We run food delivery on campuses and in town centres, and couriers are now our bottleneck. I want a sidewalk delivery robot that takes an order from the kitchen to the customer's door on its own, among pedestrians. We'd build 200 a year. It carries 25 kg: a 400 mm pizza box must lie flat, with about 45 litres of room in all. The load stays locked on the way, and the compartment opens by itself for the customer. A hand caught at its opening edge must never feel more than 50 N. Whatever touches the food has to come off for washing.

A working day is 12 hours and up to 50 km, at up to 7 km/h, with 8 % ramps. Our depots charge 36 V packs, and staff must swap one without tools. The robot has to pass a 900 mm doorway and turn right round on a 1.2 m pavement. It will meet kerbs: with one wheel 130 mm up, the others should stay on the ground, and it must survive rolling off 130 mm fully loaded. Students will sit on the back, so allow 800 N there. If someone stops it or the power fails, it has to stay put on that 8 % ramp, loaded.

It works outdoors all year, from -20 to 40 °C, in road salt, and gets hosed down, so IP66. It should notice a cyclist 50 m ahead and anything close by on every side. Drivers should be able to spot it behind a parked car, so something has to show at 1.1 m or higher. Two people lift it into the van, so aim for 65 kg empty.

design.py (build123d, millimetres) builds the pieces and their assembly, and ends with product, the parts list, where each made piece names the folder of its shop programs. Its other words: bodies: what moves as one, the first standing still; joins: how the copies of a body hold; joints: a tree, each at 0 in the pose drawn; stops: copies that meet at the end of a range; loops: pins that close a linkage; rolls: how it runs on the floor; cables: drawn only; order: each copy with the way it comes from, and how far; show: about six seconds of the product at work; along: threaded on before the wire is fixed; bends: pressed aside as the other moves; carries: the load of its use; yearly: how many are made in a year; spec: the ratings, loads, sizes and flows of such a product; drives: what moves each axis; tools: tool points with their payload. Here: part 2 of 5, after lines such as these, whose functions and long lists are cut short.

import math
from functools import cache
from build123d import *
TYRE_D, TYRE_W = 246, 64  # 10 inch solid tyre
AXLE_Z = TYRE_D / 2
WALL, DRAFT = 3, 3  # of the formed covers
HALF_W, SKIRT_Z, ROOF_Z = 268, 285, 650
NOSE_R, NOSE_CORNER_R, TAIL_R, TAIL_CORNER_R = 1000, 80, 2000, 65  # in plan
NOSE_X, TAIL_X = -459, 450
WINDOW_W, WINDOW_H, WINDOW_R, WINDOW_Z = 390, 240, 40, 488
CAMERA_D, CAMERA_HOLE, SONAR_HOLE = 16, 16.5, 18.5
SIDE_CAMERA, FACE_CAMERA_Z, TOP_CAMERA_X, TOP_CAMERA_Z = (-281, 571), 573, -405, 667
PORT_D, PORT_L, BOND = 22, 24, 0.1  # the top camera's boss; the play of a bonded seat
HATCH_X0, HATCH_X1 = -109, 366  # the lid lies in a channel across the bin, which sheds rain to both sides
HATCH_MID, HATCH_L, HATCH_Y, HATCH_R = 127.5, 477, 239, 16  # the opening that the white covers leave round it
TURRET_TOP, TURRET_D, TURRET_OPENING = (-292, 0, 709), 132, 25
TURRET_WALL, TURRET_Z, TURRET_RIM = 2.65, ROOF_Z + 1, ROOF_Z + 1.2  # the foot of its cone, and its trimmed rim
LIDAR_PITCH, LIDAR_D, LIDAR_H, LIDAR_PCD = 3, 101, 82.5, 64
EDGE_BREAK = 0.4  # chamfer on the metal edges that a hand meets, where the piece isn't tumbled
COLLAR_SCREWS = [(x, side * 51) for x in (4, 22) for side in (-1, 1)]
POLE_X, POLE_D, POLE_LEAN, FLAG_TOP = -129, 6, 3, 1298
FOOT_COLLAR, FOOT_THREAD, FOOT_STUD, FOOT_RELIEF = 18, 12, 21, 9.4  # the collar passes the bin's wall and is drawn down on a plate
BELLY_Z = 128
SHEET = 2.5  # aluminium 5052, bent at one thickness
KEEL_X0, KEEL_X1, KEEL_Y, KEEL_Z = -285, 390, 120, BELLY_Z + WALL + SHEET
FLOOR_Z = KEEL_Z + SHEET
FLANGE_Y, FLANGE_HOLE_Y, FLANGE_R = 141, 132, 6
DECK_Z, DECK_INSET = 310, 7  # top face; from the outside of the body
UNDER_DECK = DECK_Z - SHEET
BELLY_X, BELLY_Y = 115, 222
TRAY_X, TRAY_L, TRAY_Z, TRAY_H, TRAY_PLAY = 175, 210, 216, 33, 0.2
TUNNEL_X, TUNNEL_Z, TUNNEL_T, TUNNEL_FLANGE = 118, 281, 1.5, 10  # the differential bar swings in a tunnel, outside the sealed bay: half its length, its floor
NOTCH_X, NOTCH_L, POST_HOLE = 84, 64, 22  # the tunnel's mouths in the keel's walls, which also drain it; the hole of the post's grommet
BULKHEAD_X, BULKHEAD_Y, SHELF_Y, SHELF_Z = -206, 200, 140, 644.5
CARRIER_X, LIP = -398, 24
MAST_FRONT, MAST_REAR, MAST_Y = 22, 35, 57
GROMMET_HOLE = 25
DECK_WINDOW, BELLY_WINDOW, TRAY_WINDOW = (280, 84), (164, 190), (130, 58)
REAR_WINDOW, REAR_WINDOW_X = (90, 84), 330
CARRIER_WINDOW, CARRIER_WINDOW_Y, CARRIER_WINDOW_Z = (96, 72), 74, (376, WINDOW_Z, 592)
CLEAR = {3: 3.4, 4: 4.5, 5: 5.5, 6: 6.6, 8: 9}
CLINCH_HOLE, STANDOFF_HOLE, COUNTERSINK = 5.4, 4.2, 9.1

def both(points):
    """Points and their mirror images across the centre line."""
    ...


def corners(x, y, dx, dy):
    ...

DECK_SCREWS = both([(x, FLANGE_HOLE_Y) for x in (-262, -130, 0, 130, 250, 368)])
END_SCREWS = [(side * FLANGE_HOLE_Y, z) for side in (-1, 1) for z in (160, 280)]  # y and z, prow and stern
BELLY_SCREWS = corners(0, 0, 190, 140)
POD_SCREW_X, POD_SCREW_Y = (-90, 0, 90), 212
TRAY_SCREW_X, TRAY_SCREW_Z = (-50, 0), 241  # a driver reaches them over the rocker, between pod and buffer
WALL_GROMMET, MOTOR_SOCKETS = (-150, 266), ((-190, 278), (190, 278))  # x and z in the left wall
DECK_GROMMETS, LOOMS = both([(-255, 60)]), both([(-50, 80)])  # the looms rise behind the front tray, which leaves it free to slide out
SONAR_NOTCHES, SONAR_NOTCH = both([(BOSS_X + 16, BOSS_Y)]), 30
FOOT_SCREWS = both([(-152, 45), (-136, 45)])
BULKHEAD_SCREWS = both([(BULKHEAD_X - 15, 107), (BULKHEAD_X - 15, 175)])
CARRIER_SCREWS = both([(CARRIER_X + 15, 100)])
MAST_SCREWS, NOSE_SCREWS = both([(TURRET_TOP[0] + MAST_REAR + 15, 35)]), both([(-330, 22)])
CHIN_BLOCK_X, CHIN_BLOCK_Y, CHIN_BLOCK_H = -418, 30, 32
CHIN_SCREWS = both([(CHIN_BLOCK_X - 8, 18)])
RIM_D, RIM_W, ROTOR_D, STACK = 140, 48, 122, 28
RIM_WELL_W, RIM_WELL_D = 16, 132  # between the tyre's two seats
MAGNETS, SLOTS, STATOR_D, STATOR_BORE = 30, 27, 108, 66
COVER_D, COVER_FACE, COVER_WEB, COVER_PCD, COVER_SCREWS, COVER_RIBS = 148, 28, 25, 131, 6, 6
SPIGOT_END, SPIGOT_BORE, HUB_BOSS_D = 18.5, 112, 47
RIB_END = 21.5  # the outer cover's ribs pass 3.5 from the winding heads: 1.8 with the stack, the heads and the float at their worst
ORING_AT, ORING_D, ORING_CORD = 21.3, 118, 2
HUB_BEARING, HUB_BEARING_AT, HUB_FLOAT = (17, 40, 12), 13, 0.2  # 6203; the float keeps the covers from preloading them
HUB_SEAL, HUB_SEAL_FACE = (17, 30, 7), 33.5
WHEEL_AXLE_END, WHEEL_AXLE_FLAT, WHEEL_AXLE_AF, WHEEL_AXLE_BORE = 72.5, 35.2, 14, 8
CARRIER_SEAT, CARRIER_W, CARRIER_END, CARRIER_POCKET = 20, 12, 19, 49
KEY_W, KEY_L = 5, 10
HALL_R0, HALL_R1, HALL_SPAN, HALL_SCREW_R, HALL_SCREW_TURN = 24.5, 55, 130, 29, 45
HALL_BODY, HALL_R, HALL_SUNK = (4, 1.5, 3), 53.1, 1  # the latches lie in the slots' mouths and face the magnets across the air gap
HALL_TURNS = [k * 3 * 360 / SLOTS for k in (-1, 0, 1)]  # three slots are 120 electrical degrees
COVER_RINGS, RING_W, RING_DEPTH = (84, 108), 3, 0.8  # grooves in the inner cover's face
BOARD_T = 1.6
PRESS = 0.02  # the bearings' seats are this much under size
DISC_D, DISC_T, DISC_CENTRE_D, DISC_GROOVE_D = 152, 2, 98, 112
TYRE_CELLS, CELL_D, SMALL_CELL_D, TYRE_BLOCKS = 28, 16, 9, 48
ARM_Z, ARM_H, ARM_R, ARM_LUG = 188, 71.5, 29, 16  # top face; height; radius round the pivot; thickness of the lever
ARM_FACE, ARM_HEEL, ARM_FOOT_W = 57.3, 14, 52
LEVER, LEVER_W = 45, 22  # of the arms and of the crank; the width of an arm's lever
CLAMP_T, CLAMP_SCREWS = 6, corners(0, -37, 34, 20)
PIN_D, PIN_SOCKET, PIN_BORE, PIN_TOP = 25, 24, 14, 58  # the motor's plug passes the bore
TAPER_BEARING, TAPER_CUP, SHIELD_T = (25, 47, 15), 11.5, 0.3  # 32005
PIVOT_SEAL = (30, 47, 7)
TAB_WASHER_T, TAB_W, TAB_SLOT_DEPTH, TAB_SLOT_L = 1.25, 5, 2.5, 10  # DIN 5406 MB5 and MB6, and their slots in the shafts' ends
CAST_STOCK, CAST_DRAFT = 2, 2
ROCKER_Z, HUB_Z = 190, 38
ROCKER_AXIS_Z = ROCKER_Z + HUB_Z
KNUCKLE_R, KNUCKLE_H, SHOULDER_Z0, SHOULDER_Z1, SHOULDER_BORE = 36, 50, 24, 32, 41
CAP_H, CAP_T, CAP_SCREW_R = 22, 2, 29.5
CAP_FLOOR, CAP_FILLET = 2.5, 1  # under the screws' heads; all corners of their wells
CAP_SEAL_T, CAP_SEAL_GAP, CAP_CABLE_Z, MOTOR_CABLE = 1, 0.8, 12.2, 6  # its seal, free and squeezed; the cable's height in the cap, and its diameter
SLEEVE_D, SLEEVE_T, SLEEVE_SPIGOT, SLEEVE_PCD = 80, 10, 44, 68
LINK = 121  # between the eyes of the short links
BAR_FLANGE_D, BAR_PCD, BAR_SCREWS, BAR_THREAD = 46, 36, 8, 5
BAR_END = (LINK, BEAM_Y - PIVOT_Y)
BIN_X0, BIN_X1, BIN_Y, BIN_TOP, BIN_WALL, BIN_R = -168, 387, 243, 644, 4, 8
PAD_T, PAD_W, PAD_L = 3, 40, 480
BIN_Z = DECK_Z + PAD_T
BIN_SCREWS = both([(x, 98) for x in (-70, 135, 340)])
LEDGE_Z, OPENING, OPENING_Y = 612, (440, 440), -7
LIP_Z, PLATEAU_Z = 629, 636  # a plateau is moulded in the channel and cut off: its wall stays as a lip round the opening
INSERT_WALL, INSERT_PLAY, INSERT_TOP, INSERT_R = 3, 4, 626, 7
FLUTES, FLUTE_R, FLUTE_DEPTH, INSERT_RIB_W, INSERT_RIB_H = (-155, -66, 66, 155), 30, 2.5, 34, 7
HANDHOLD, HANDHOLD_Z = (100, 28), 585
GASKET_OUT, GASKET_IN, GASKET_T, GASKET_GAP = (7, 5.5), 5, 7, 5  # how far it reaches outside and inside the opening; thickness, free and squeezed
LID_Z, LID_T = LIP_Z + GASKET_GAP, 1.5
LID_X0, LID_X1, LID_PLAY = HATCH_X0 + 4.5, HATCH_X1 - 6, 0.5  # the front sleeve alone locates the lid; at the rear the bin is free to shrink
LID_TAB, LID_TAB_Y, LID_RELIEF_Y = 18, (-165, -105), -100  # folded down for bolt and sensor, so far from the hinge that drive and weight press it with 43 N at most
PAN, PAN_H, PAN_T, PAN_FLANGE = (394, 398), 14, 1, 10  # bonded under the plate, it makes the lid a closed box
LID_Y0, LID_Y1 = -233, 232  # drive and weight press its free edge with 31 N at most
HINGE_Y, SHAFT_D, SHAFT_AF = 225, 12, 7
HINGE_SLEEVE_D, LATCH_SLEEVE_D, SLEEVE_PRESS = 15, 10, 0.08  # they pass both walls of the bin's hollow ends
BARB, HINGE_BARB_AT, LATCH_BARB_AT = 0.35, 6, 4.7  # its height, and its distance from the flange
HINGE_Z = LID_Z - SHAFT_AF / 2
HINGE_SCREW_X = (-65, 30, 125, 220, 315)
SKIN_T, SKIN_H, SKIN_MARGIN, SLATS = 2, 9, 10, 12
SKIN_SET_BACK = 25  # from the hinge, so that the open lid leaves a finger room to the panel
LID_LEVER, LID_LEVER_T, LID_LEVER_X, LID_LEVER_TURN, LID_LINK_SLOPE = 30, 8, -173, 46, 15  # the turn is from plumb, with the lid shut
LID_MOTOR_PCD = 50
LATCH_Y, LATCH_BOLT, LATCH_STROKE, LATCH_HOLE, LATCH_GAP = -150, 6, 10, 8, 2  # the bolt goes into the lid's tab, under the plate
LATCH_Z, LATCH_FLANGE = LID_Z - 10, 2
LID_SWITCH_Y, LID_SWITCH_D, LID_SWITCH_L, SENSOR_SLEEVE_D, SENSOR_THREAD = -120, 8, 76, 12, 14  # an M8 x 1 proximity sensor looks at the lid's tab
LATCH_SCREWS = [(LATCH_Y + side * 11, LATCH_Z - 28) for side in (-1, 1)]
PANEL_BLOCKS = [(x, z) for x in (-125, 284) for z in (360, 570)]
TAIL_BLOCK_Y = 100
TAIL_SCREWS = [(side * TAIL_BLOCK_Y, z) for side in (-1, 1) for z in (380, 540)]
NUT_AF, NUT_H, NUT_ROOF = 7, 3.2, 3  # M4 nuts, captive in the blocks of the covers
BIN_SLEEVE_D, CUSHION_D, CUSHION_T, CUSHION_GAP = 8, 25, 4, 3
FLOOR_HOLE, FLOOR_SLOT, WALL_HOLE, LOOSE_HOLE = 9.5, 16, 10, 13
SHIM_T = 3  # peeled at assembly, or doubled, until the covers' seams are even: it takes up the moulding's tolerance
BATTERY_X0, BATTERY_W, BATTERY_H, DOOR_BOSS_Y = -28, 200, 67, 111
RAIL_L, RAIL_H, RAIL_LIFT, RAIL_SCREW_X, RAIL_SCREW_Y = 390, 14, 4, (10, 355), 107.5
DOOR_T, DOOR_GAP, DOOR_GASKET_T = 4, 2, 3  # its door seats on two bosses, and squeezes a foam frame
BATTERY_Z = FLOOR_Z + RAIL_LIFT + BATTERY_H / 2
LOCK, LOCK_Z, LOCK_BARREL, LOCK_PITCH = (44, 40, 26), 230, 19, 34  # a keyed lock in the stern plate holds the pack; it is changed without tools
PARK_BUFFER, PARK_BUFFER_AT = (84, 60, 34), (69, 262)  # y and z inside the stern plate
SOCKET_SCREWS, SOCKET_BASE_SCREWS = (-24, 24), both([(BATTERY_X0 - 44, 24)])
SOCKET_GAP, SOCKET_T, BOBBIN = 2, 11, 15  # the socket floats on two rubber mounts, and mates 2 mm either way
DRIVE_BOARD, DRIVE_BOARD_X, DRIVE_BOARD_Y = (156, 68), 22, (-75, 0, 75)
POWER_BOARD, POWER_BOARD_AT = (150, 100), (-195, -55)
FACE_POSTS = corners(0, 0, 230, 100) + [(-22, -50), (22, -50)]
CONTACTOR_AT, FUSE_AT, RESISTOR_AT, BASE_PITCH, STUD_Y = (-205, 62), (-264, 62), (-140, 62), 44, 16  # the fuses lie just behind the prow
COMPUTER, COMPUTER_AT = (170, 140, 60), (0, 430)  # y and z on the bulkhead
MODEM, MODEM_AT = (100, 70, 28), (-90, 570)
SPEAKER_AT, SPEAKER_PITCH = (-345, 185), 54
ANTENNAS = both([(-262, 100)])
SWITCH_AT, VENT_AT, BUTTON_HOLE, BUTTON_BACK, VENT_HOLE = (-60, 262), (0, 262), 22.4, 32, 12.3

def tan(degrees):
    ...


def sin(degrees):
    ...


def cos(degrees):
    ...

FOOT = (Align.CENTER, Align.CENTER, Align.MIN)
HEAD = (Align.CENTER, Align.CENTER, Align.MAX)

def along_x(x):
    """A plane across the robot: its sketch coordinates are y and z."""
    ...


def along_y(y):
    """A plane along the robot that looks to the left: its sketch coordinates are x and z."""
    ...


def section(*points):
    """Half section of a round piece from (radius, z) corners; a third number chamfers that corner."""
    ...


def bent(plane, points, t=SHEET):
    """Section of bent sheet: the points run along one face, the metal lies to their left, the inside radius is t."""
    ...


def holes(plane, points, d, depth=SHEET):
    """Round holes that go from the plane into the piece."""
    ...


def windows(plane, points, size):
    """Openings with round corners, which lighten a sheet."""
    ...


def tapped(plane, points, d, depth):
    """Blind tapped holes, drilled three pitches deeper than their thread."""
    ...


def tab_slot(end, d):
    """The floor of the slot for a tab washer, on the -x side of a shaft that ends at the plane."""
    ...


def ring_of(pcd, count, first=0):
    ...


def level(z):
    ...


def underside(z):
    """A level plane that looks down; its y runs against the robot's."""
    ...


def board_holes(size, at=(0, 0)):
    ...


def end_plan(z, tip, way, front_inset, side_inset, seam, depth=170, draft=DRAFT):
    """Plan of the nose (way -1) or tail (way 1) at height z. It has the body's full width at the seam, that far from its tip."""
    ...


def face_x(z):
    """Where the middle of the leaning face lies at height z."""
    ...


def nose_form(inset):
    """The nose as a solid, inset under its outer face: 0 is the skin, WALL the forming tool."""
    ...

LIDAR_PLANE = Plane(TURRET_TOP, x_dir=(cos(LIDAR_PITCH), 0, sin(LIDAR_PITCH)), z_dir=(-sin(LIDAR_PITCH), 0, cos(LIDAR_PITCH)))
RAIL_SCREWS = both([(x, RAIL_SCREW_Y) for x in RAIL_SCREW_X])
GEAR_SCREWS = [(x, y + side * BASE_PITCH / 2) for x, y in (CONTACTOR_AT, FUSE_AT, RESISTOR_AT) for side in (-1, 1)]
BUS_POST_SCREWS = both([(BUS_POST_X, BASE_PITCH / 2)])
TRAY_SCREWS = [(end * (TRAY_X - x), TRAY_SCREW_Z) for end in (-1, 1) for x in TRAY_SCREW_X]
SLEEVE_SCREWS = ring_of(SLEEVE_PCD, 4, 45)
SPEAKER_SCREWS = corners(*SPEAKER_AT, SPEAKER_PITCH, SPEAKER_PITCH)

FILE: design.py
def make_keel():
    """The channel that holds battery and drives; its walls are the narrow part of the tub."""
    low, inner, set_back = UNDER_DECK - SHEET, KEEL_Y - SHEET, 2 * SHEET
    with BuildPart() as keel:
        walls = [(-FLANGE_Y, low), (-KEEL_Y, low), (-KEEL_Y, KEEL_Z), (KEEL_Y, KEEL_Z), (KEEL_Y, low), (FLANGE_Y, low)]
        extrude(bent(along_x(KEEL_X0 + set_back), walls), KEEL_X1 - KEEL_X0 - 2 * set_back, dir=(1, 0, 0))
        for end, way in ((KEEL_X0, -1), (KEEL_X1, 1)):  # flanges for prow and stern
            for side in (-1, 1):
                path = [(end - way * 10, side * inner), (end, side * inner), (end, side * FLANGE_Y)][::side * way]
                extrude(bent(level(KEEL_Z + 10), path), low - KEEL_Z - 18, dir=(0, 0, 1))
        tips = keel.edges().filter_by(Axis.X).filter_by(lambda edge: abs(edge.center().Y) > FLANGE_HOLE_Y)
        fillet(tips.group_by(Axis.Z)[0], FLANGE_R)  # their lower corners, which a hand meets
        with Locations(((KEEL_X0 + KEEL_X1) / 2, 0, KEEL_Z)):
            Box(KEEL_X1 - KEEL_X0, 2 * KEEL_Y - 20, SHEET, align=FOOT)
        for side in (-1, 1):  # notches for the differential bar
            with Locations((-side * NOTCH_X, side * FLANGE_HOLE_Y, TUNNEL_Z)):
                Box(NOTCH_L, 40, 40, align=FOOT, mode=Mode.SUBTRACT)
        across = along_y(-KEEL_Y)
        holes(across, [(0, ROCKER_AXIS_Z)], SLEEVE_SPIGOT + 0.3, 2 * KEEL_Y)
        holes(across, [(x, ROCKER_AXIS_Z + z) for x, z in SLEEVE_SCREWS], CLEAR[5], 2 * KEEL_Y)
        holes(across, [WALL_GROMMET], GROMMET_HOLE)
        holes(turned_round(along_y(KEEL_Y)), [WALL_GROMMET], GROMMET_HOLE)
        holes(across, MOTOR_SOCKETS, CAMERA_HOLE, 2 * KEEL_Y)
        holes(across, TRAY_SCREWS, CLEAR[4], 2 * KEEL_Y)
        holes(level(UNDER_DECK), DECK_SCREWS, CLINCH_HOLE)
        holes(along_x(KEEL_X0 + SHEET), END_SCREWS, CLINCH_HOLE)
        holes(along_x(KEEL_X1), END_SCREWS, CLINCH_HOLE)
        holes(level(FLOOR_Z), BELLY_SCREWS, CLINCH_HOLE)
        holes(level(FLOOR_Z), RAIL_SCREWS + GEAR_SCREWS + SOCKET_BASE_SCREWS, CLEAR[4])
        holes(level(FLOOR_Z), board_holes(POWER_BOARD, POWER_BOARD_AT), STANDOFF_HOLE)
    return keel.part


def make_bar_tunnel():
    """Welded tight between the keel's walls, round their notches. No moving piece passes a wall of the sealed bay."""
    half, top = KEEL_Y - SHEET, UNDER_DECK - TUNNEL_T
    side = [(TUNNEL_X + TUNNEL_T, TUNNEL_Z - TUNNEL_T), (TUNNEL_X + TUNNEL_T, top), (TUNNEL_X + TUNNEL_T + TUNNEL_FLANGE, top)]
    with BuildPart() as tunnel:
        extrude(bent(along_y(-half), [(-x, z) for x, z in reversed(side)] + side, TUNNEL_T), 2 * half, dir=(0, 1, 0))
        holes(level(TUNNEL_Z), [(0, 0)], POST_HOLE, TUNNEL_T)
    return tunnel.part


def make_deck():
    with BuildPart() as deck:
        with BuildSketch(level(DECK_Z)):
            add(end_plan(0, face_x(DECK_Z), -1, DECK_INSET + 2, DECK_INSET + 2, 0, -face_x(DECK_Z) + 1, 0))
            add(end_plan(0, TAIL_X, 1, DECK_INSET + 2, DECK_INSET + 2, 0, TAIL_X + 1, 0))
        extrude(amount=-SHEET)
        top = level(DECK_Z)
        holes(top, DECK_SCREWS + CHIN_SCREWS, CLEAR[4])
        holes(top, ring_of(BAR_PCD, BAR_SCREWS), CLEAR[BAR_THREAD])
        holes(top, BULKHEAD_SCREWS + CARRIER_SCREWS + BIN_SCREWS + SPEAKER_SCREWS, CLINCH_HOLE)
        holes(top, DECK_GROMMETS, GROMMET_HOLE)
        holes(top, SONAR_NOTCHES, SONAR_NOTCH)
        windows(top, both([(0, BAR_END[1] - 12)]), DECK_WINDOW)  # under the bin, over the links and the steering motors
        windows(top, both([(REAR_WINDOW_X, BAR_END[1] - 12)]), REAR_WINDOW)
        holes(top, [(SPEAKER_AT[0] + x, SPEAKER_AT[1] + y) for x, y in [(0, 0), *ring_of(22, 6), *ring_of(44, 12)]], 7)
    return deck.part


def belly_blank():
    with BuildPart() as plate:
        with BuildSketch(level(KEEL_Z)):
            RectangleRounded(2 * BELLY_X, 2 * BELLY_Y, 10)
        extrude(amount=-SHEET)
        holes(level(KEEL_Z), BELLY_SCREWS, CLEAR[4])
        holes(level(KEEL_Z), RAIL_SCREWS[:2], 12)
        windows(level(KEEL_Z), [(0, 0)], BELLY_WINDOW)
        holes(level(KEEL_Z), both([(x, POD_SCREW_Y) for x in POD_SCREW_X]), CLINCH_HOLE)
    return plate.part


def belly_rims(face):
    """The outline and the window of one face."""
    return face.outer_wire(), face.inner_wires().sort_by(SortBy.LENGTH)[-1]


def make_belly_plate():
    with BuildPart() as plate:
        add(belly_blank())
        chamfer([edge for face in plate.faces().filter_by(Plane.XY) for rim in belly_rims(face) for edge in rim.edges()], EDGE_BREAK)
    return plate.part


STERN = along_x(KEEL_X1 + SHEET)
LOCK_SCREWS = [(side * LOCK_PITCH / 2, LOCK_Z) for side in (-1, 1)]
PARK_BUFFER_SCREWS = [(PARK_BUFFER_AT[0], PARK_BUFFER_AT[1] + side * BASE_PITCH / 2) for side in (-1, 1)]


def make_stern_plate():
    with BuildPart() as plate:
        with BuildSketch(STERN):
            with Locations((0, (BELLY_Z + UNDER_DECK - 0.5) / 2)):
                RectangleRounded(2 * FLANGE_Y, UNDER_DECK - 0.5 - BELLY_Z, 6)
            with Locations((0, BATTERY_Z)):
                RectangleRounded(BATTERY_W + 3, BATTERY_H + 3, 4, mode=Mode.SUBTRACT)
        extrude(amount=-SHEET)
        holes(STERN, END_SCREWS + LOCK_SCREWS + PARK_BUFFER_SCREWS, CLEAR[4])
        holes(STERN, [(0, LOCK_Z)], LOCK_BARREL + 0.3)
        holes(STERN, [SWITCH_AT], BUTTON_HOLE)
        holes(STERN, [VENT_AT], VENT_HOLE)
    return plate.part


def make_door_gasket():
    with BuildPart() as gasket:
        with BuildSketch():
            RectangleRounded(BATTERY_W + 14, BATTERY_H + 14, 6)
            RectangleRounded(BATTERY_W + 3, BATTERY_H + 3, 4, mode=Mode.SUBTRACT)
        extrude(amount=DOOR_GASKET_T)
    return gasket.part


def make_drive_tray():
    half = KEEL_Y - SHEET - TRAY_PLAY
    with BuildPart() as tray:
        extrude(bent(along_x(-TRAY_L / 2), [(-half, TRAY_H), (-half, 0), (half, 0), (half, TRAY_H)]), TRAY_L, dir=(1, 0, 0))
        holes(along_y(-half), [(x, TRAY_SCREW_Z - TRAY_Z) for x in TRAY_SCREW_X], CLINCH_HOLE, 2 * half)
        holes(level(SHEET), BUS_POST_SCREWS, CLEAR[4])
        for y in DRIVE_BOARD_Y:
            holes(level(SHEET), board_holes(DRIVE_BOARD, (DRIVE_BOARD_X, y)), STANDOFF_HOLE)
            windows(level(SHEET), [(DRIVE_BOARD_X, y)], TRAY_WINDOW)
    return tray.part


RAIL_TOE, RAIL_GUIDE, RAIL_BACK = (y - RAIL_SCREW_Y for y in (BATTERY_W / 2 - 12, BATTERY_W / 2 + 0.5, KEEL_Y - 2 * SHEET - 0.5))
RAIL_SECTION = [(RAIL_TOE, 0), (RAIL_BACK, 0), (RAIL_BACK, RAIL_H), (RAIL_GUIDE, RAIL_H), (RAIL_GUIDE, RAIL_LIFT), (RAIL_TOE, RAIL_LIFT)]
RAIL_HOLES = [(side * (RAIL_SCREW_X[1] - RAIL_SCREW_X[0]) / 2, 0) for side in (-1, 1)]


def make_battery_rail():
    with BuildPart() as rail:
        with BuildSketch(along_x(-RAIL_L / 2)):
            Polygon(*RAIL_SECTION, align=None)
        extrude(amount=RAIL_L)
        holes(level(RAIL_H), RAIL_HOLES, 4, RAIL_H)
    return rail.part


SOCKET_X = BATTERY_X0 - SOCKET_GAP - SOCKET_T - BOBBIN


def make_socket_bracket():
    """Its lip reaches over the battery and keeps it down on the rails."""
    lip = BATTERY_Z + BATTERY_H / 2 + 0.5
    with BuildPart() as bracket:
        extrude(bent(along_y(-36), [(SOCKET_X - 28, FLOOR_Z), (SOCKET_X, FLOOR_Z), (SOCKET_X, lip), (BATTERY_X0 + 10, lip)]), 72, dir=(0, 1, 0))
        holes(level(FLOOR_Z + SHEET), SOCKET_BASE_SCREWS, CLINCH_HOLE)
        holes(along_x(SOCKET_X), [(y, BATTERY_Z) for y in SOCKET_SCREWS], CLEAR[4])
        holes(along_x(SOCKET_X), [(0, BATTERY_Z)], 22 + 2 * SOCKET_GAP)
    return bracket.part


LID_MOTOR_AT = (HINGE_Y - LINK * cos(LID_LINK_SLOPE), HINGE_Z - LINK * sin(LID_LINK_SLOPE))
LID_MOTOR_SCREWS = [(LID_MOTOR_AT[0] + y, LID_MOTOR_AT[1] + z) for y, z in ring_of(LID_MOTOR_PCD, 3, 90)]
COMPUTER_SCREWS = corners(*COMPUTER_AT, COMPUTER[0] - 16, COMPUTER[1] - 16)
MODEM_SCREWS = [(MODEM_AT[0] + side * (MODEM[0] / 2 - 8), MODEM_AT[1]) for side in (-1, 1)]
MAST_PLANE = LIDAR_PLANE.offset(-TURRET_WALL)
MAST_WALL = along_x(MAST_PLANE.from_local_coords((-MAST_FRONT, 0)).X + SHEET)
LATCH_WIRE_AT, SHELF_GROMMET, MAST_GROMMET = (-165, 575), (TURRET_TOP[0] + 4, 0), (0, TOP_CAMERA_Z + 6)


def make_bulkhead():
    """It parts the nose from the cargo bin, spreads the computer's heat, and its top is the shelf for the mast."""
    set_back, rear = 2 * SHEET, along_x(BULKHEAD_X)
    with BuildPart() as bulkhead:
        extrude(bent(along_y(8 - BULKHEAD_Y), [(BULKHEAD_X - LIP, DECK_Z), (BULKHEAD_X, DECK_Z), (BULKHEAD_X, DECK_Z + 30)]), 2 * BULKHEAD_Y - 16, dir=(0, 1, 0))
        extrude(bent(along_y(-SHELF_Y), [(BULKHEAD_X, SHELF_Z - 30), (BULKHEAD_X, SHELF_Z), (CARRIER_X, SHELF_Z)]), 2 * SHELF_Y, dir=(0, 1, 0))
        sides = [(BULKHEAD_X - 45, -BULKHEAD_Y), (BULKHEAD_X, -BULKHEAD_Y), (BULKHEAD_X, BULKHEAD_Y), (BULKHEAD_X - 45, BULKHEAD_Y)]
        extrude(bent(level(DECK_Z + set_back), sides), SHELF_Z - DECK_Z - 2 * set_back, dir=(0, 0, 1))
        holes(level(DECK_Z + SHEET), BULKHEAD_SCREWS, CLEAR[4])
        holes(rear, COMPUTER_SCREWS + MODEM_SCREWS, CLEAR[4])
        holes(rear, LID_MOTOR_SCREWS, CLEAR[5])
        holes(rear, [LID_MOTOR_AT], 20)
        holes(rear, [LATCH_WIRE_AT], GROMMET_HOLE)
        shelf = level(SHELF_Z)
        holes(shelf, MAST_SCREWS + NOSE_SCREWS, CLINCH_HOLE)
        holes(shelf, CARRIER_SCREWS, CLEAR[4])
        holes(shelf, [SHELF_GROMMET], GROMMET_HOLE)
        holes(shelf, ANTENNAS, 10)
        holes(shelf, [(TURRET_TOP[0] + x + (TURRET_TOP[2] - SHELF_Z) * tan(LIDAR_PITCH), y) for x, y in COLLAR_SCREWS], 16)  # for the driver
    return bulkhead.part


def make_face_carrier():
    top = SHELF_Z - SHEET
    with BuildPart() as carrier:
        path = [(CARRIER_X + LIP, top), (CARRIER_X, top), (CARRIER_X, DECK_Z), (CARRIER_X + LIP, DECK_Z)]
        extrude(bent(along_y(-SHELF_Y), path), 2 * SHELF_Y, dir=(0, 1, 0))
        holes(level(top), CARRIER_SCREWS, CLINCH_HOLE)
        holes(level(DECK_Z + SHEET), CARRIER_SCREWS, CLEAR[4])
        rear = along_x(CARRIER_X + SHEET)
        holes(rear, [(y, WINDOW_Z + z) for y, z in FACE_POSTS], STANDOFF_HOLE)
        holes(rear, [(0, FACE_CAMERA_Z - 3), (0, WINDOW_Z - 40)], 36)
        windows(rear, [(side * CARRIER_WINDOW_Y, z) for side in (-1, 1) for z in CARRIER_WINDOW_Z], CARRIER_WINDOW)
    return carrier.part


def make_mast():
    front, rear = (MAST_PLANE.from_local_coords((x, 0)) for x in (-MAST_FRONT, MAST_REAR))
    foot = SHELF_Z + SHEET
    with BuildPart() as mast:
        path = [(rear.X + LIP, foot), (rear.X, foot), (rear.X, rear.Z), (front.X, front.Z), (front.X, foot), (front.X - LIP - 2, foot)]
        extrude(bent(along_y(-MAST_Y), path), 2 * MAST_Y, dir=(0, 1, 0))
        holes(MAST_PLANE, COLLAR_SCREWS, CLEAR[5])
        holes(MAST_PLANE, [(8, 0)], 26)
        holes(level(foot), MAST_SCREWS + NOSE_SCREWS, CLEAR[4])
        holes(MAST_WALL, [MAST_GROMMET], GROMMET_HOLE)
    return mast.part


def make_chin_block():
    """Bonded into the nose, screwed to the deck."""
    with BuildPart() as block:
        with Locations((CHIN_BLOCK_X, 0, DECK_Z)):
            Box(40, 2 * CHIN_BLOCK_Y, CHIN_BLOCK_H, align=(Align.MAX, Align.CENTER, Align.MIN))
        add(nose_form(WALL + 0.1), mode=Mode.INTERSECT)
        with Locations((CHIN_BLOCK_X, 0, DECK_Z + 12)):
            Box(56, 2 * CHIN_BLOCK_Y - 8, CHIN_BLOCK_H, align=FOOT, mode=Mode.SUBTRACT)
        holes(underside(DECK_Z), CHIN_SCREWS, CLEAR[4], NUT_ROOF)
        with BuildSketch(level(DECK_Z + NUT_ROOF)):
            with Locations(*CHIN_SCREWS):
                RegularPolygon(NUT_AF / 2 + 0.15, 6, major_radius=False)
        extrude(amount=10, mode=Mode.SUBTRACT)
    return block.part


PANEL_BLOCK_H = HALF_W - WALL - BIN_Y - SHIM_T


def block_form(height, foot):
    """A ribbed boss for a nut, on a plate of that thickness."""
    with BuildPart() as form:
        with BuildSketch():
            Rectangle(40, 1.1 + height * tan(1.3))
            Rectangle(1.1 + height * tan(1.3), 40)
        extrude(amount=height - 3, taper=0.65)
        Cone(18, 4, height - 3, align=FOOT, mode=Mode.INTERSECT)
        Cone(6 + height * tan(1.5), 6, height, align=FOOT)
        with BuildSketch():
            RectangleRounded(40, 40, 6)
        extrude(amount=foot, taper=2)
    return form.part


def block_hollow(height):
    """The boss's hollow: the nut drops through it into a hexagon under the screw's hole."""
    seat = height - NUT_ROOF
    with BuildPart() as hollow:
        Cone(4.3 + (seat - NUT_H) * tan(1), 4.3, seat - NUT_H, align=FOOT)
        with BuildSketch(level(seat - NUT_H)):
            RegularPolygon(NUT_AF / 2 + 0.15, 6, major_radius=False)
        extrude(amount=NUT_H, taper=1)
        with Locations((0, 0, seat)):
            Cone(CLEAR[4] / 2 + NUT_ROOF * tan(1), CLEAR[4] / 2, NUT_ROOF, align=FOOT)
    return hollow.part


def make_panel_block():
    """Bonded to a side panel, screwed from inside the cargo bin."""
    with BuildPart() as block:
        add(block_form(PANEL_BLOCK_H, 2.5))
        add(block_hollow(PANEL_BLOCK_H), mode=Mode.SUBTRACT)
    return block.part


TAIL_BLOCK_H, TAIL_BLOCK_FILLET = 56, 1.1
TAIL_BLOCK_X = BIN_X1 + SHIM_T + TAIL_BLOCK_H


def inside_tail(inset):
    """The tail's inner curve as the tail block sees it."""
    with BuildPart() as curve:
        with Locations(Pos(TAIL_BLOCK_Y, 0, TAIL_BLOCK_X - TAIL_X + TAIL_R) * Rot(90, 0, 0)):
            Cylinder(TAIL_R - WALL - 0.1 - inset, 120)
    return curve.part


def make_tail_block():
    """Like the panel block, but its foot follows the tail."""
    with BuildPart() as block:
        add(block_form(TAIL_BLOCK_H, 10))
        add(inside_tail(2.5), mode=Mode.SUBTRACT)
        add(block_form(TAIL_BLOCK_H, 0.1))
        add(inside_tail(0), mode=Mode.INTERSECT)
        roots = next(face for face in block.faces() if face.inner_wires()).inner_wires()[0].edges()  # of ribs and boss, on the foot
        beside_boss = block.edges().filter_by(GeomType.HYPERBOLA).filter_by(lambda edge: edge.is_interior)
        fillet(roots + beside_boss, TAIL_BLOCK_FILLET)
        add(block_hollow(TAIL_BLOCK_H), mode=Mode.SUBTRACT)
    return block.part


# ================================================================ cargo bin and lid
def bin_form(inset):
    """The closed moulding."""
    x0, x1, low, top, ledge = BIN_X0 + inset, BIN_X1 - inset, BIN_Z + inset, BIN_TOP - inset, LEDGE_Z - inset
    front, rear = HATCH_X0 - inset, HATCH_X1 + inset
    with BuildPart() as form:
        with BuildSketch(along_y(0)) as side:
            Polygon((x0, low), (x1, low), (x1, top), (rear, top), (rear, ledge), (front, ledge), (front, top), (x0, top), align=None)
            for z, radius in ((low, BIN_R + 4 - inset), (top, BIN_R + 1 - inset), (ledge, 2 + inset)):
                fillet([v for v in side.sketch_local.vertices() if abs(v.Y - z) < 0.01 and v.X in (x0, x1, front, rear)], radius)
        extrude(amount=BIN_Y - inset, both=True)
        fillet([e for face in form.faces().filter_by(Plane.XZ) for e in face.edges()], BIN_R - inset)
        extrude(bin_opening(ledge, BIN_WALL - inset), PLATEAU_Z - LEDGE_Z, dir=(0, 0, 1))
        root, *_, crown = form.edges(Select.LAST).group_by(Axis.Z)
        fillet(root, 2 + inset)
        fillet([e for e in form.edges() if any((e.center() - c.center()).length < 0.01 for c in crown)], 6 - inset)
    return form.part


def bin_opening(z, grow=0):
    with BuildSketch(level(z)) as outline:
        with Locations((HATCH_MID, OPENING_Y)):
            RectangleRounded(OPENING[0] + 2 * grow, OPENING[1] + 2 * grow, 8 + grow)
    return outline.sketch.face()


def floor_slots():
    with BuildSketch(level(BIN_Z)) as slots:
        with Locations(*BIN_SCREWS[2:]):
            SlotOverall(FLOOR_SLOT, FLOOR_HOLE)
    return slots.sketch


def make_cargo_bin():
    with BuildPart() as bin_:
        add(bin_form(0))
        add(bin_form(BIN_WALL), mode=Mode.SUBTRACT)
        extrude(bin_opening(LIP_Z, BIN_WALL + 1), PLATEAU_Z - LIP_Z, dir=(0, 0, 1), mode=Mode.SUBTRACT)
        holes(level(BIN_Z + BIN_WALL), BIN_SCREWS[:2], FLOOR_HOLE, BIN_WALL)
        extrude(floor_slots(), BIN_WALL, mode=Mode.SUBTRACT)
        holes(along_y(-BIN_Y), PANEL_BLOCKS[:2], WALL_HOLE, 2 * BIN_Y)
        holes(along_y(-BIN_Y), PANEL_BLOCKS[2:], LOOSE_HOLE, 2 * BIN_Y)
        rear, front = along_x(BIN_X1), along_x(BIN_X0 + BIN_WALL)
        holes(rear, TAIL_SCREWS, WALL_HOLE, BIN_WALL)
        holes(rear, [(HINGE_Y, HINGE_Z)], HINGE_SLEEVE_D, BIN_X1 - BIN_X0)
        holes(along_x(HATCH_X0 + 5), [(LATCH_Y, LATCH_Z)], LATCH_SLEEVE_D, 80)
        holes(along_x(HATCH_X0 + 5), [(LID_SWITCH_Y, LATCH_Z)], SENSOR_SLEEVE_D, 80)
        holes(front, LATCH_SCREWS, CLEAR[4], BIN_WALL)
        holes(level(BIN_TOP), [(POLE_X, 0)], FOOT_COLLAR + 0.5, BIN_WALL)
        holes(level(BIN_TOP), FOOT_SCREWS, CLEAR[4], BIN_WALL)
    return bin_.part


INSERT_L, INSERT_W = (size - 2 * INSERT_PLAY for size in OPENING)
INSERT_Z = BIN_Z + BIN_WALL


def insert_form(inset):
    """The closed moulding; two ribs in its floor bridge the bin's screws, and flutes keep its walls from bowing."""
    low, top, half = INSERT_Z + inset, INSERT_TOP + 12 - inset, INSERT_W / 2 - inset
    rib, flank = INSERT_RIB_W / 2 + inset * tan(15), INSERT_RIB_H / tan(30)
    ribs = [(y + dy, low + dz) for _, y in BIN_SCREWS[:2] for dy, dz in ((-rib - flank, 0), (-rib, INSERT_RIB_H), (rib, INSERT_RIB_H), (rib + flank, 0))]
    with BuildPart() as form:
        with BuildSketch(along_x(HATCH_MID)) as end:
            Polygon((OPENING_Y - half, top), (OPENING_Y - half, low), *ribs, (OPENING_Y + half, low), (OPENING_Y + half, top), align=None)
            fillet(end.vertices(), INSERT_R + 2 - inset)
        extrude(amount=INSERT_L / 2 - inset, both=True)
        fillet([e for face in form.faces().filter_by(Plane.YZ) for e in face.edges()], INSERT_R - inset)
        with BuildSketch(level(low)):
            with Locations((HATCH_MID, OPENING_Y)), PolarLocations(INSERT_L / 2 + FLUTE_R - FLUTE_DEPTH, 4), Locations(*[(0, y) for y in FLUTES]):
                Circle(FLUTE_R + inset)
        extrude(amount=top - low, mode=Mode.SUBTRACT)
    return form.part


def handhold(x):
    with BuildSketch(along_x(x)) as slot:
        with Locations((OPENING_Y, HANDHOLD_Z)):
            SlotOverall(*HANDHOLD)
    return slot.sketch.face()


def make_cargo_insert():
    """The tub that holds the order. It is lifted out by hand, to be washed or changed."""
    with BuildPart() as insert:
        add(insert_form(0))
        add(insert_form(INSERT_WALL), mode=Mode.SUBTRACT)
        split(bisect_by=level(INSERT_TOP), keep=Keep.BOTTOM)
        extrude(handhold(HATCH_MID), INSERT_L, both=True, mode=Mode.SUBTRACT)
    return insert.part


def sleeve(bore, d, length, flange, barb_at):
    """Pressed in until its barb is behind the bin's wall; the flange lies on z = 0."""
    r = (d + SLEEVE_PRESS) / 2
    with BuildPart() as bush:
        revolve(section((bore / 2, -length), (r, -length, 0.6), (r, -barb_at - 3), (r + BARB, -barb_at - 0.5), (r + BARB, -barb_at), (r, -barb_at), (r, 0), (d / 2 + 1.5, 0), (d / 2 + 1.5, flange), (bore / 2, flange)), Axis.Z)
    return bush.part


def make_front_sleeve():
    """It fills the shaft from the lever to the lid's plate."""
    return sleeve(SHAFT_D + 0.2, HINGE_SLEEVE_D, HATCH_X0 - LID_LEVER_X - LID_PLAY, LID_X0 - HATCH_X0 - LID_PLAY, HINGE_BARB_AT)


def make_rear_sleeve():
    return sleeve(SHAFT_D + 0.2, HINGE_SLEEVE_D, BIN_X1 - HATCH_X1 + 1, 2, HINGE_BARB_AT)


def make_latch_sleeve():
    return sleeve(LATCH_BOLT + 0.5, LATCH_SLEEVE_D, LID_X0 - LATCH_GAP - BIN_X0, LATCH_FLANGE, LATCH_BARB_AT)


def make_sensor_sleeve():
    with BuildPart() as bush:
        add(sleeve(LID_SWITCH_D, SENSOR_SLEEVE_D, LID_X0 - LATCH_GAP - BIN_X0, LATCH_FLANGE, LATCH_BARB_AT))
        holes(level(LATCH_FLANGE - SENSOR_THREAD), [(0, 0)], LID_SWITCH_D + 0.2, LID_SWITCH_L)
    return bush.part


def make_bin_pad():
    with BuildPart() as pad:
        with BuildSketch():
            RectangleRounded(PAD_L, PAD_W, 6)
        extrude(amount=PAD_T)
        holes(level(PAD_T), [(x - BIN_SCREWS[2][0], 0) for x, _ in BIN_SCREWS[::2]], BIN_SLEEVE_D + 0.5, PAD_T)
    return pad.part


def make_lid_gasket():
    """Semi-closed EPDM foam, 2.5 kPa as squeezed: the bin's lip in it asks 4 N m of the 14 that the lid's motor and weight give."""
    with BuildPart() as gasket:
        with BuildSketch(level(LID_Z)):
            with Locations((HATCH_MID, OPENING_Y)):
                RectangleRounded(*(size + 2 * more for size, more in zip(OPENING, GASKET_OUT)), 14)
        extrude(amount=-GASKET_T)
        extrude(bin_opening(LID_Z, -GASKET_IN), GASKET_T, dir=(0, 0, -1), mode=Mode.SUBTRACT)
    return gasket.part


HINGE_SCREWS = [(x, HINGE_Y) for x in HINGE_SCREW_X]
LID_L, LID_MID = LID_X1 - LID_X0, (LID_X0 + LID_X1) / 2

def make_lid_plate():
    front, relief = LID_X0 + LID_T, LID_X0 + 2 * LID_T
    with BuildPart() as plate:
        with BuildSketch(level(LID_Z)) as plan:
            Polygon((relief, LID_Y0), (LID_X1, LID_Y0), (LID_X1, LID_Y1), (LID_X0, LID_Y1), (LID_X0, LID_RELIEF_Y), (relief, LID_RELIEF_Y), align=None)
            for end, radius in ((0, 12), (-1, 2)):
                fillet(plan.vertices().group_by(Axis.Y)[end], radius)
        extrude(amount=LID_T)
        extrude(bent(along_y(LID_TAB_Y[0]), [(front, LID_Z - LID_TAB), (front, LID_Z), (front + LID_TAB, LID_Z)], LID_T), LID_TAB_Y[1] - LID_TAB_Y[0], dir=(0, 1, 0))
        fillet(plate.edges().filter_by(Axis.X).group_by(Axis.Z)[0], 6)
        holes(level(LID_Z + LID_T), HINGE_SCREWS, CLEAR[4], LID_T)
        holes(along_x(front), [(LATCH_Y, LATCH_Z)], LATCH_HOLE, LID_T)
    return plate.part


def make_lid_pan():
    """With it, 300 N at the corner furthest from hinge and bolt lift that corner 7 mm."""
    rim = PAN_H - PAN_T
    with BuildPart() as pan:
        for plane, (width, length) in ((Plane.XZ, PAN), (Plane.YZ, PAN[::-1])):
            half = [(width / 2, 0), (width / 2, rim), (width / 2 + PAN_FLANGE, rim)]
            extrude(bent(plane, [(-x, z) for x, z in reversed(half)] + half, PAN_T), length / 2 - 2 * PAN_T, both=True)
    return pan.part


SKIN_Y0, SKIN_Y1 = LID_Y0 + SKIN_MARGIN, HINGE_Y - SKIN_SET_BACK
SKIN_L, SKIN_W = LID_L - 2 * SKIN_MARGIN, SKIN_Y1 - SKIN_Y0


def skin_form(inset):
    """The lid's slatted crown."""
    low, flange, slope = SKIN_T - inset, 7 + inset * tan(22.5), 3
    pitch = (SKIN_L - 24) / SLATS
    with BuildPart() as form:
        with BuildSketch(level(low)):
            RectangleRounded(SKIN_L - 2 * flange, SKIN_W - 2 * flange, 14 - inset * tan(22.5))
        extrude(amount=SKIN_H - SKIN_T, taper=45)
        with BuildSketch(along_y(0)):
            with Locations((0, SKIN_H - inset - slope)):
                with GridLocations(pitch, 0, SLATS - 1, 1):
                    half = 1.5 + inset * tan(22.5)
                    Polygon((-half, 0), (half, 0), (half + 5, 5), (-half - 5, 5), align=None)
        extrude(amount=SKIN_W, both=True, mode=Mode.SUBTRACT)
    return form.part


def make_lid_skin():
    with BuildPart() as skin:
        Box(SKIN_L, SKIN_W, SKIN_T, align=FOOT)
        add(skin_form(0))
        add(skin_form(SKIN_T), mode=Mode.SUBTRACT)
    return skin.part


SHAFT_L, SHAFT_END, SHAFT_D_FLAT = BIN_X1 + 3 - LID_LEVER_X, 0.2 - LID_LEVER_T, 4.5
SHAFT_FLATS = (HATCH_X0 - LID_LEVER_X, HATCH_X1 - LID_LEVER_X)


def lid_shaft_blank():
    with BuildPart() as blank:
        revolve(section((0, SHAFT_END), (SHAFT_D / 2, SHAFT_END, 0.8), (SHAFT_D / 2, SHAFT_L, 0.8), (0, SHAFT_L)), Axis.Z)
    return blank.part


def make_lid_shaft():
    """Along z from the lever's shoulder; its x is the robot's z."""
    with BuildPart() as shaft:
        add(lid_shaft_blank())
        with Locations((SHAFT_D_FLAT, 0, 0)):
            Box(5, 20, 10, align=(Align.MIN, Align.CENTER, Align.MAX), mode=Mode.SUBTRACT)
        with Locations(*[(side * (SHAFT_AF / 2 + 2), 0, SHAFT_FLATS[0]) for side in (-1, 1)]):
            Box(4, 20, SHAFT_FLATS[1] - SHAFT_FLATS[0], align=FOOT, mode=Mode.SUBTRACT)
        holes(along_x(SHAFT_AF / 2), [(0, x - LID_LEVER_X) for x in HINGE_SCREW_X], 4, SHAFT_AF)
        tapped(underside(SHAFT_END), [(0, 0)], 5, 10)
    return shaft.part


LID_LEVER_TIP = (-LID_LEVER * cos(LID_LEVER_TURN), -LID_LEVER * sin(LID_LEVER_TURN))


def make_lid_lever():
    """On the lid's shaft and on its motor; x is the robot's z, y its -y."""
    with BuildPart() as lever:
        with BuildSketch():
            SlotCenterPoint(Vector(LID_LEVER_TIP) / 2, LID_LEVER_TIP, 20)
            Circle(SHAFT_D / 2 + LID_LEVER_T)
        extrude(amount=LID_LEVER_T)
        with BuildSketch():
            Circle(SHAFT_D / 2 + 0.05)
            split(bisect_by=Plane.YZ.offset(SHAFT_D_FLAT + 0.05), keep=Keep.BOTTOM)
        extrude(amount=LID_LEVER_T, mode=Mode.SUBTRACT)
        holes(level(LID_LEVER_T), [LID_LEVER_TIP], 8, LID_LEVER_T)
    return lever.part


# ================================================================ wheel; z runs outward along the axle
def make_tyre():
    r, crown, bead, half = RIM_D / 2, TYRE_D / 2, RIM_W / 2, TYRE_W / 2
    with BuildPart() as tyre:
        with BuildSketch(Plane.XZ) as cut:
            with BuildLine():
                Polyline((crown - 23, -half), (r + 13, -half), (r + 8, -half + 3), (r + 7, -bead), (r, -bead), (r, bead), (r + 7, bead), (r + 8, half - 3), (r + 13, half), (crown - 23, half))
                for side in (-1, 1):
                    ThreePointArc((crown - 23, side * half), (crown - 11, side * (half - 4)), (crown - 3.5, side * (half - 14)))
                ThreePointArc((crown - 3.5, 14 - half), (crown, 0), (crown - 3.5, half - 14))
            make_face()
            with Locations((crown, 0), (crown - 1.2, 10), (crown - 1.2, -10)):  # grooves round the tread
                Circle(1.3, mode=Mode.SUBTRACT)
        revolve(axis=Axis.Z)
        for face in (level(half + 1), underside(-half - 1)):
            with Locations(face):
                with PolarLocations(crown - 21, TYRE_CELLS):
                    Cone(CELL_D / 2 - 0.3, CELL_D / 2 + 0.3, half - 1, align=HEAD, mode=Mode.SUBTRACT)
                with PolarLocations(r + 18, TYRE_CELLS, 180 / TYRE_CELLS):
                    Cone(SMALL_CELL_D / 2 - 0.3, SMALL_CELL_D / 2 + 0.3, half - 1, align=HEAD, mode=Mode.SUBTRACT)
                with PolarLocations(crown - 4, TYRE_BLOCKS):  # notches part the shoulder into blocks
                    Box(13, 3, half - 13, align=HEAD, mode=Mode.SUBTRACT)
    return tyre.part


def make_rim():
    r, half, bore = RIM_D / 2, RIM_W / 2, ROTOR_D / 2
    well = [(r, -RIM_WELL_W / 2), (RIM_WELL_D / 2, -RIM_WELL_W / 2), (RIM_WELL_D / 2, RIM_WELL_W / 2), (r, RIM_WELL_W / 2)]
    with BuildPart() as rim:
        revolve(section((bore, -half, 1), (r, -half, 0.5), *well, (r, half, 0.5), (bore, half, 1), (bore, STACK / 2 + 4), (bore - 1.5, STACK / 2 + 4), (bore - 1.5, STACK / 2 + 1), (bore, STACK / 2 + 1)), Axis.Z)
        for face in (level(half), underside(-half)):
            tapped(face, ring_of(COVER_PCD, COVER_SCREWS), 4, 9)
    return rim.part


def cover_blank(sealed):
    """The turned shape of a motor cover; the sealed one lets the axle through."""
    flange, spigot, seat, groove = RIM_W / 2, ROTOR_D / 2 - 0.03, (HUB_BEARING[1] - PRESS) / 2, ROTOR_D / 2 - 1.6
    shoulder = HUB_BEARING_AT + HUB_BEARING[2]
    middle = [(21, COVER_FACE), (18, HUB_SEAL_FACE), (HUB_SEAL[1] / 2, HUB_SEAL_FACE, 0.5), (HUB_SEAL[1] / 2, shoulder)] if sealed else [(0, COVER_FACE), (0, shoulder + 1), (16, shoulder + 1), (16, shoulder)]
    with BuildPart() as blank:
        revolve(section((seat, HUB_BEARING_AT, 0.5), (HUB_BOSS_D / 2, HUB_BEARING_AT), (HUB_BOSS_D / 2, SPIGOT_END), (spigot, SPIGOT_END, 0.5),
                        (spigot, ORING_AT - 1.3), (groove, ORING_AT - 1.3), (groove, ORING_AT + 1.3), (spigot, ORING_AT + 1.3), (spigot, flange),
                        (COVER_D / 2 - 0.7, flange), (COVER_D / 2 - 0.7, flange + 2), (COVER_D / 2, flange + 2), (COVER_D / 2, COVER_FACE, 0.7), *middle, (seat, shoulder)), Axis.Z)
    return blank.part


def cover_pockets(sealed):
    """Pockets between the ribs; the sealed cover has one open ring, which clears the Hall board."""
    with BuildSketch(level(COVER_WEB)) as pockets:
        Circle(SPIGOT_BORE / 2)
        Circle(HUB_BOSS_D / 2, mode=Mode.SUBTRACT)
        if not sealed:
            with PolarLocations(SPIGOT_BORE / 4 + 8, COVER_RIBS):
                Rectangle(SPIGOT_BORE / 2, 4, mode=Mode.SUBTRACT)
            fillet(pockets.vertices(), 5.5)
    return pockets.sketch


def rib_relief():
    """The ring over which the outer cover's ribs are cut back."""
    with BuildSketch(level(RIB_END)) as ring:
        Circle(SPIGOT_BORE / 2)
        Circle(HUB_BOSS_D / 2, mode=Mode.SUBTRACT)
    return ring.sketch.face()


def motor_cover(sealed):
    with BuildPart() as cover:
        add(cover_blank(sealed))
        extrude(cover_pockets(sealed), COVER_WEB - HUB_BEARING_AT, dir=(0, 0, -1), mode=Mode.SUBTRACT)
        if not sealed:
            extrude(rib_relief(), RIB_END - HUB_BEARING_AT, dir=(0, 0, -1), mode=Mode.SUBTRACT)
        with Locations(level(COVER_FACE)):
            with PolarLocations(COVER_PCD / 2, COVER_SCREWS):
                CounterSinkHole(CLEAR[4] / 2, COUNTERSINK / 2, 5, 90)
        for d in COVER_RINGS if sealed else ():
            add(tube(d - RING_W, d + RING_W, COVER_FACE - RING_DEPTH, COVER_FACE), mode=Mode.SUBTRACT)
    return cover.part


def make_inner_cover():
    return motor_cover(True)


def make_outer_cover():
    return motor_cover(False)


def make_wheel_disc():
    """It snaps over the outer cover's flange."""
    r, top, seat, bore = DISC_D / 2, TYRE_W / 2, COVER_FACE, COVER_D / 2 + 0.1
    centre, groove, skirt = DISC_CENTRE_D / 2, DISC_GROOVE_D / 2, RIM_W / 2 + 0.4
    with BuildPart() as disc:
        revolve(section((0, top), (centre - 1, top), (centre + 1, seat + DISC_T), (groove - 2, seat + DISC_T), (groove, top), (r - 8, top - 0.4), (r - 0.1, top - 1.8, 1), (r, skirt),
                        (bore, skirt), (bore - 0.6, skirt + 1), (bore - 0.6, skirt + 1.5), (bore, skirt + 1.5), (bore, seat + 0.3), (r - 8, top - 0.4 - DISC_T), (groove + 0.8, top - DISC_T),
                        (groove - 1.2, seat), (centre + 0.2, seat), (centre - 1.8, top - DISC_T), (0, top - DISC_T)), Axis.Z)
    return disc.part


def wheel_axle_blank():
    journal, shoulder, end = HUB_BEARING[0] / 2, HUB_BEARING_AT - HUB_FLOAT, HUB_BEARING_AT + HUB_BEARING[2]
    with BuildPart() as blank:
        revolve(section((0, WHEEL_AXLE_BORE / 2 / tan(70) - 3), (WHEEL_AXLE_BORE / 2, -3), (WHEEL_AXLE_BORE / 2, -WHEEL_AXLE_END), (journal, -WHEEL_AXLE_END, 1), (journal, -HUB_BEARING_AT), (11.5, -HUB_BEARING_AT), (11.5, 0),
                        (CARRIER_SEAT / 2 + 0.015, 0), (CARRIER_SEAT / 2 + 0.015, shoulder, 0.5), (journal, shoulder), (journal, end, 0.5), (0, end)), Axis.Z)
    return blank.part


KEY_AT, KEY_SUNK, WIRE_HOLE_AT, WIRE_HOLE, WIRE_HOLE_FLOOR = 6.5, 3, -7.5, 8, 2


def make_wheel_axle():
    with BuildPart() as axle:
        add(wheel_axle_blank())
        with Locations(*[(0, side * (WHEEL_AXLE_AF / 2 + 2), -WHEEL_AXLE_FLAT) for side in (-1, 1)]):
            Box(20, 4, 50, align=HEAD, mode=Mode.SUBTRACT)
        with BuildSketch(along_y(-CARRIER_SEAT / 2 + KEY_SUNK)):
            with Locations((0, KEY_AT)):
                SlotOverall(KEY_L, KEY_W, rotation=90)
        extrude(amount=5, mode=Mode.SUBTRACT)
        holes(along_y(WIRE_HOLE_FLOOR), [(0, WIRE_HOLE_AT)], WIRE_HOLE, 12)  # the wires leave the bore here
    return axle.part


HALL_SCREWS = [(HALL_SCREW_R * sin(side * HALL_SCREW_TURN), HALL_SCREW_R * cos(HALL_SCREW_TURN)) for side in (-1, 1)]


def make_stator_carrier():
    r, bore = STATOR_BORE / 2 - 0.02, CARRIER_SEAT / 2
    with BuildPart() as carrier:
        revolve(section((bore, 0, 0.5), (CARRIER_POCKET / 2, 0), (CARRIER_POCKET / 2, -CARRIER_END), (r + 2, -CARRIER_END), (r + 2, -STACK / 2), (r, -STACK / 2), (r, CARRIER_W, 0.8), (bore, CARRIER_W)), Axis.Z)
        with Locations((0, -bore, 0)):
            Box(KEY_W, 2 * (KEY_W - KEY_SUNK + 0.3), CARRIER_W, align=FOOT, mode=Mode.SUBTRACT)
        with BuildSketch(level(-3)):  # way for the wires
            with Locations((0, CARRIER_POCKET / 2 - 1)):
                SlotOverall(16, 10, rotation=90)
        extrude(amount=-CARRIER_END, mode=Mode.SUBTRACT)
        with Locations((0, r, 0.5 - STACK / 2)):
            Box(10, 14, CARRIER_END, align=HEAD, mode=Mode.SUBTRACT)
        tapped(underside(-CARRIER_END), [(x, -y) for x, y in HALL_SCREWS], 3, 6)
    return carrier.part


def make_hall_board():
    with BuildPart() as board:
        with BuildSketch() as outline:
            Circle(HALL_R1)
            Circle(HALL_R0, mode=Mode.SUBTRACT)
            Polygon((0, 0), (90 * sin(HALL_SPAN / 2), 90 * cos(HALL_SPAN / 2)), (0, 120), (-90 * sin(HALL_SPAN / 2), 90 * cos(HALL_SPAN / 2)), align=None, mode=Mode.INTERSECT)
        extrude(amount=BOARD_T)
        holes(level(BOARD_T), HALL_SCREWS + [(0, HALL_SCREW_R + 0.5)], 3.2, BOARD_T)
    return board.part


def make_stator():
    """Laminated stack with its coils; three slots' mouths are notched for the Hall latches."""
    with BuildPart() as stator:
        revolve(section((STATOR_BORE / 2, -STACK / 2), (STATOR_D / 2, -STACK / 2), (STATOR_D / 2, STACK / 2), (STATOR_BORE / 2, STACK / 2)), Axis.Z)
        with PolarLocations(STATOR_D / 2 - 7, SLOTS, 90):
            Box(16, 1.6, STACK, mode=Mode.SUBTRACT)
        with PolarLocations(STATOR_D / 2 - 9, SLOTS, 90 + 180 / SLOTS):
            Box(12, 7.4, STACK + 8)
        with Locations(*[Rot(0, 0, turn) * Pos(0, HALL_R - HALL_BODY[1] / 2, -STACK / 2) for turn in HALL_TURNS]):
            Box(HALL_BODY[0] + BOND, 3, HALL_BODY[2] + 2 * HALL_SUNK, align=(Align.CENTER, Align.MIN, Align.MIN), mode=Mode.SUBTRACT)
    return stator.part


def make_hall_latch():
    """Flat TO-92 case on its three legs, which stand on the board at z = 0."""
    legs = CARRIER_END - STACK / 2 + HALL_SUNK
    with BuildPart() as latch:
        with Locations((0, 0, legs)):
            Box(*HALL_BODY, align=FOOT)
        with GridLocations(1.27, 0, 3, 1):
            Box(0.45, 0.4, legs, align=FOOT)
    return latch.part


def make_magnet_ring():
    r = ROTOR_D / 2 - 0.02
    with BuildPart() as ring:
        revolve(section((r - 3.5, -STACK / 2 - 1), (r, -STACK / 2 - 1), (r, STACK / 2 + 1), (r - 3.5, STACK / 2 + 1)), Axis.Z)
        with PolarLocations(STATOR_D / 2 + 0.5 + 1.75, MAGNETS):
            Box(3.5, 10.4, STACK)
    return ring.part


# ================================================================ arm and pivot; the wheel lies toward -y
def arm_outline(z, lever):
    """The arm's plan at z above its top."""
    shrink = -z * tan(CAST_DRAFT)
    with BuildSketch(level(z)) as plan:
        with Locations((0, -ARM_FACE - 1.6 + shrink / 2)):
            Rectangle(2 * (ARM_R - shrink), ARM_FACE + 1.6 - shrink / 2, align=(Align.CENTER, Align.MIN))
        fillet(plan.vertices().group_by(Axis.Y)[0], 10)
        Circle(ARM_R - shrink)
        if lever:
            with Locations((0, LEVER / 2)):
                SlotCenterToCenter(LEVER, LEVER_W - 2 * shrink, rotation=90)
            fillet([v for v in plan.vertices() if 10 < v.Y < ARM_R + 1], 8)
    return plan.sketch.face()


@cache
def arm_casting():
    with BuildPart() as casting:
        extrude(arm_outline(CAST_STOCK, True), ARM_LUG + 2 * CAST_STOCK, dir=(0, 0, -1), taper=CAST_DRAFT)
        sections = []
        for z, half, front, back, radius in ((-ARM_LUG - 1, ARM_R - 1, ARM_FACE + 0.8, ARM_R - 1, ARM_R - 2), (-40, ARM_R - 2, ARM_FACE + 0.4, 15, 21), (-ARM_H - CAST_STOCK, ARM_FOOT_W / 2 - 0.5, ARM_FACE - 0.8, -ARM_HEEL, 7)):
            with BuildSketch(level(z), mode=Mode.PRIVATE) as plan:
                with Locations((0, -front)):
                    Rectangle(2 * half, front + back, align=(Align.CENTER, Align.MIN))
                fillet(plan.vertices().group_by(Axis.Y)[-1], radius)
                fillet(plan.vertices().group_by(Axis.Y)[0], 9.5 + z / 30)
            sections.append(plan.sketch.face())
        loft(sections)
    return casting.part


SET_SCREW_AT = along_x(ARM_R + 1), (0, -10)
AXLE_SEAT = (-45, AXLE_Z + WHEEL_AXLE_AF / 2 - ARM_Z, 52, HUB_BEARING[0] + 0.1)  # y, z, length and width of a slot from below
CABLE_BEND = (-8, -45, 16, 12.5)  # the cable turns up into the pivot here


def make_arm():
    """The origin is where the pivot's axis meets the top face."""
    with BuildPart() as arm:
        add(arm_casting())
        split(bisect_by=Plane.XY, keep=Keep.BOTTOM)
        split(bisect_by=level(-ARM_H), keep=Keep.TOP)
        holes(Plane.XY, [(0, 0)], PIN_D, PIN_SOCKET)
        holes(Plane.XY, [(0, 0)], PIN_BORE, ARM_H)
        holes(level(-ARM_LUG), [(0, LEVER)], 28, 5)
        holes(Plane.XY, [(0, LEVER)], 8, ARM_LUG)
        for y, z, length, width in (AXLE_SEAT, CABLE_BEND):
            with BuildSketch(level(z)):
                with Locations((0, y)):
                    SlotCenterToCenter(length, width, rotation=90)
            extrude(amount=-30, mode=Mode.SUBTRACT)
        tapped(underside(-ARM_H), [(x, -y) for x, y in CLAMP_SCREWS], 6, 13)
        holes(SET_SCREW_AT[0], [SET_SCREW_AT[1]], 6, ARM_R)
    return arm.part


def make_axle_clamp():
    with BuildPart() as clamp:
        with BuildSketch():
            with Locations((0, CLAMP_SCREWS[0][1] + 10)):
                RectangleRounded(ARM_FOOT_W, 38, 6)
        extrude(amount=CLAMP_T)
        holes(level(CLAMP_T), CLAMP_SCREWS, CLEAR[6], CLAMP_T)
    return clamp.part


LIFT = ROCKER_Z - ARM_Z  # from the arm's top to the rocker's underside
PIN_COLLAR = LIFT + SHOULDER_Z0 - TAPER_BEARING[2]
PIN_THREAD = LIFT + SHOULDER_Z1 + TAPER_BEARING[2]


def make_king_pin():
    """Pressed into the arm; its top is threaded M25 x 1.5 for a KM5 nut, and slotted for its tab washer."""
    r, seat, bore = PIN_D / 2, PIN_D / 2 + 0.02, PIN_BORE / 2
    with BuildPart() as pin:
        revolve(section((bore, 1 - PIN_SOCKET), (seat, 1 - PIN_SOCKET, 0.8), (seat, 0), (PIVOT_SEAL[0] / 2, 0), (PIVOT_SEAL[0] / 2, PIN_COLLAR, 0.8), (r, PIN_COLLAR),
                        (r, PIN_THREAD - 3.5), (r - 1.1, PIN_THREAD - 3.5), (r - 1.1, PIN_THREAD - 0.5), (r, PIN_THREAD - 0.5), (r, PIN_TOP, 1), (bore + 2, PIN_TOP), (bore, PIN_TOP - 6)), Axis.Z)
        extrude(tab_slot(level(PIN_TOP), PIN_D), TAB_W, mode=Mode.SUBTRACT)
    return pin.part


def cap_wells(inset):
    """The room for the two screws."""
    with BuildPart() as wells:
        with BuildSketch(level(0 if inset else CAP_FLOOR)):
            with Locations(*both([(0, CAP_SCREW_R + 10)])):
                SlotCenterToCenter(20, 10 + 2 * inset, rotation=90)
        extrude(amount=CAP_H, taper=-2)
        if not inset:
            fillet(wells.edges().group_by(Axis.Z)[0], CAP_FILLET)
    return wells.part


def cap_form(inset):
    r = KNUCKLE_R - KNUCKLE_H * tan(CAST_DRAFT) - inset
    with BuildPart() as form:
        Cone(r, r - CAP_H * tan(4), CAP_H - inset, align=FOOT)
        fillet(form.edges().sort_by(Axis.Z)[-1], 14 - inset)
        add(cap_wells(inset), mode=Mode.SUBTRACT)
        fillet(form.edges(Select.NEW).filter_by_position(Axis.Z, 1, CAP_H), CAP_FILLET)
    return form.part


def cap_mouth(grow=0):
    with BuildPart() as mouth:
        with BuildSketch(along_x(-KNUCKLE_R - 1)):
            Trapezoid(14 + 2 * grow, CAP_CABLE_Z + 5.5 + grow, 85, align=(Align.CENTER, Align.MIN))
        extrude(amount=12)
    return mouth.part


def make_knuckle_cap():
    """The cable leaves it toward -x."""
    with BuildPart() as cap:
        add(cap_form(0))
        add(cap_form(CAP_T), mode=Mode.SUBTRACT)
        add(cap_mouth(), mode=Mode.SUBTRACT)
        holes(level(5), [(0, side * CAP_SCREW_R) for side in (-1, 1)], CLEAR[4], 5)
    return cap.part


CAP_CABLE = Plane((-KNUCKLE_R, 0, CAP_CABLE_Z), z_dir=(-1, 0, 0))
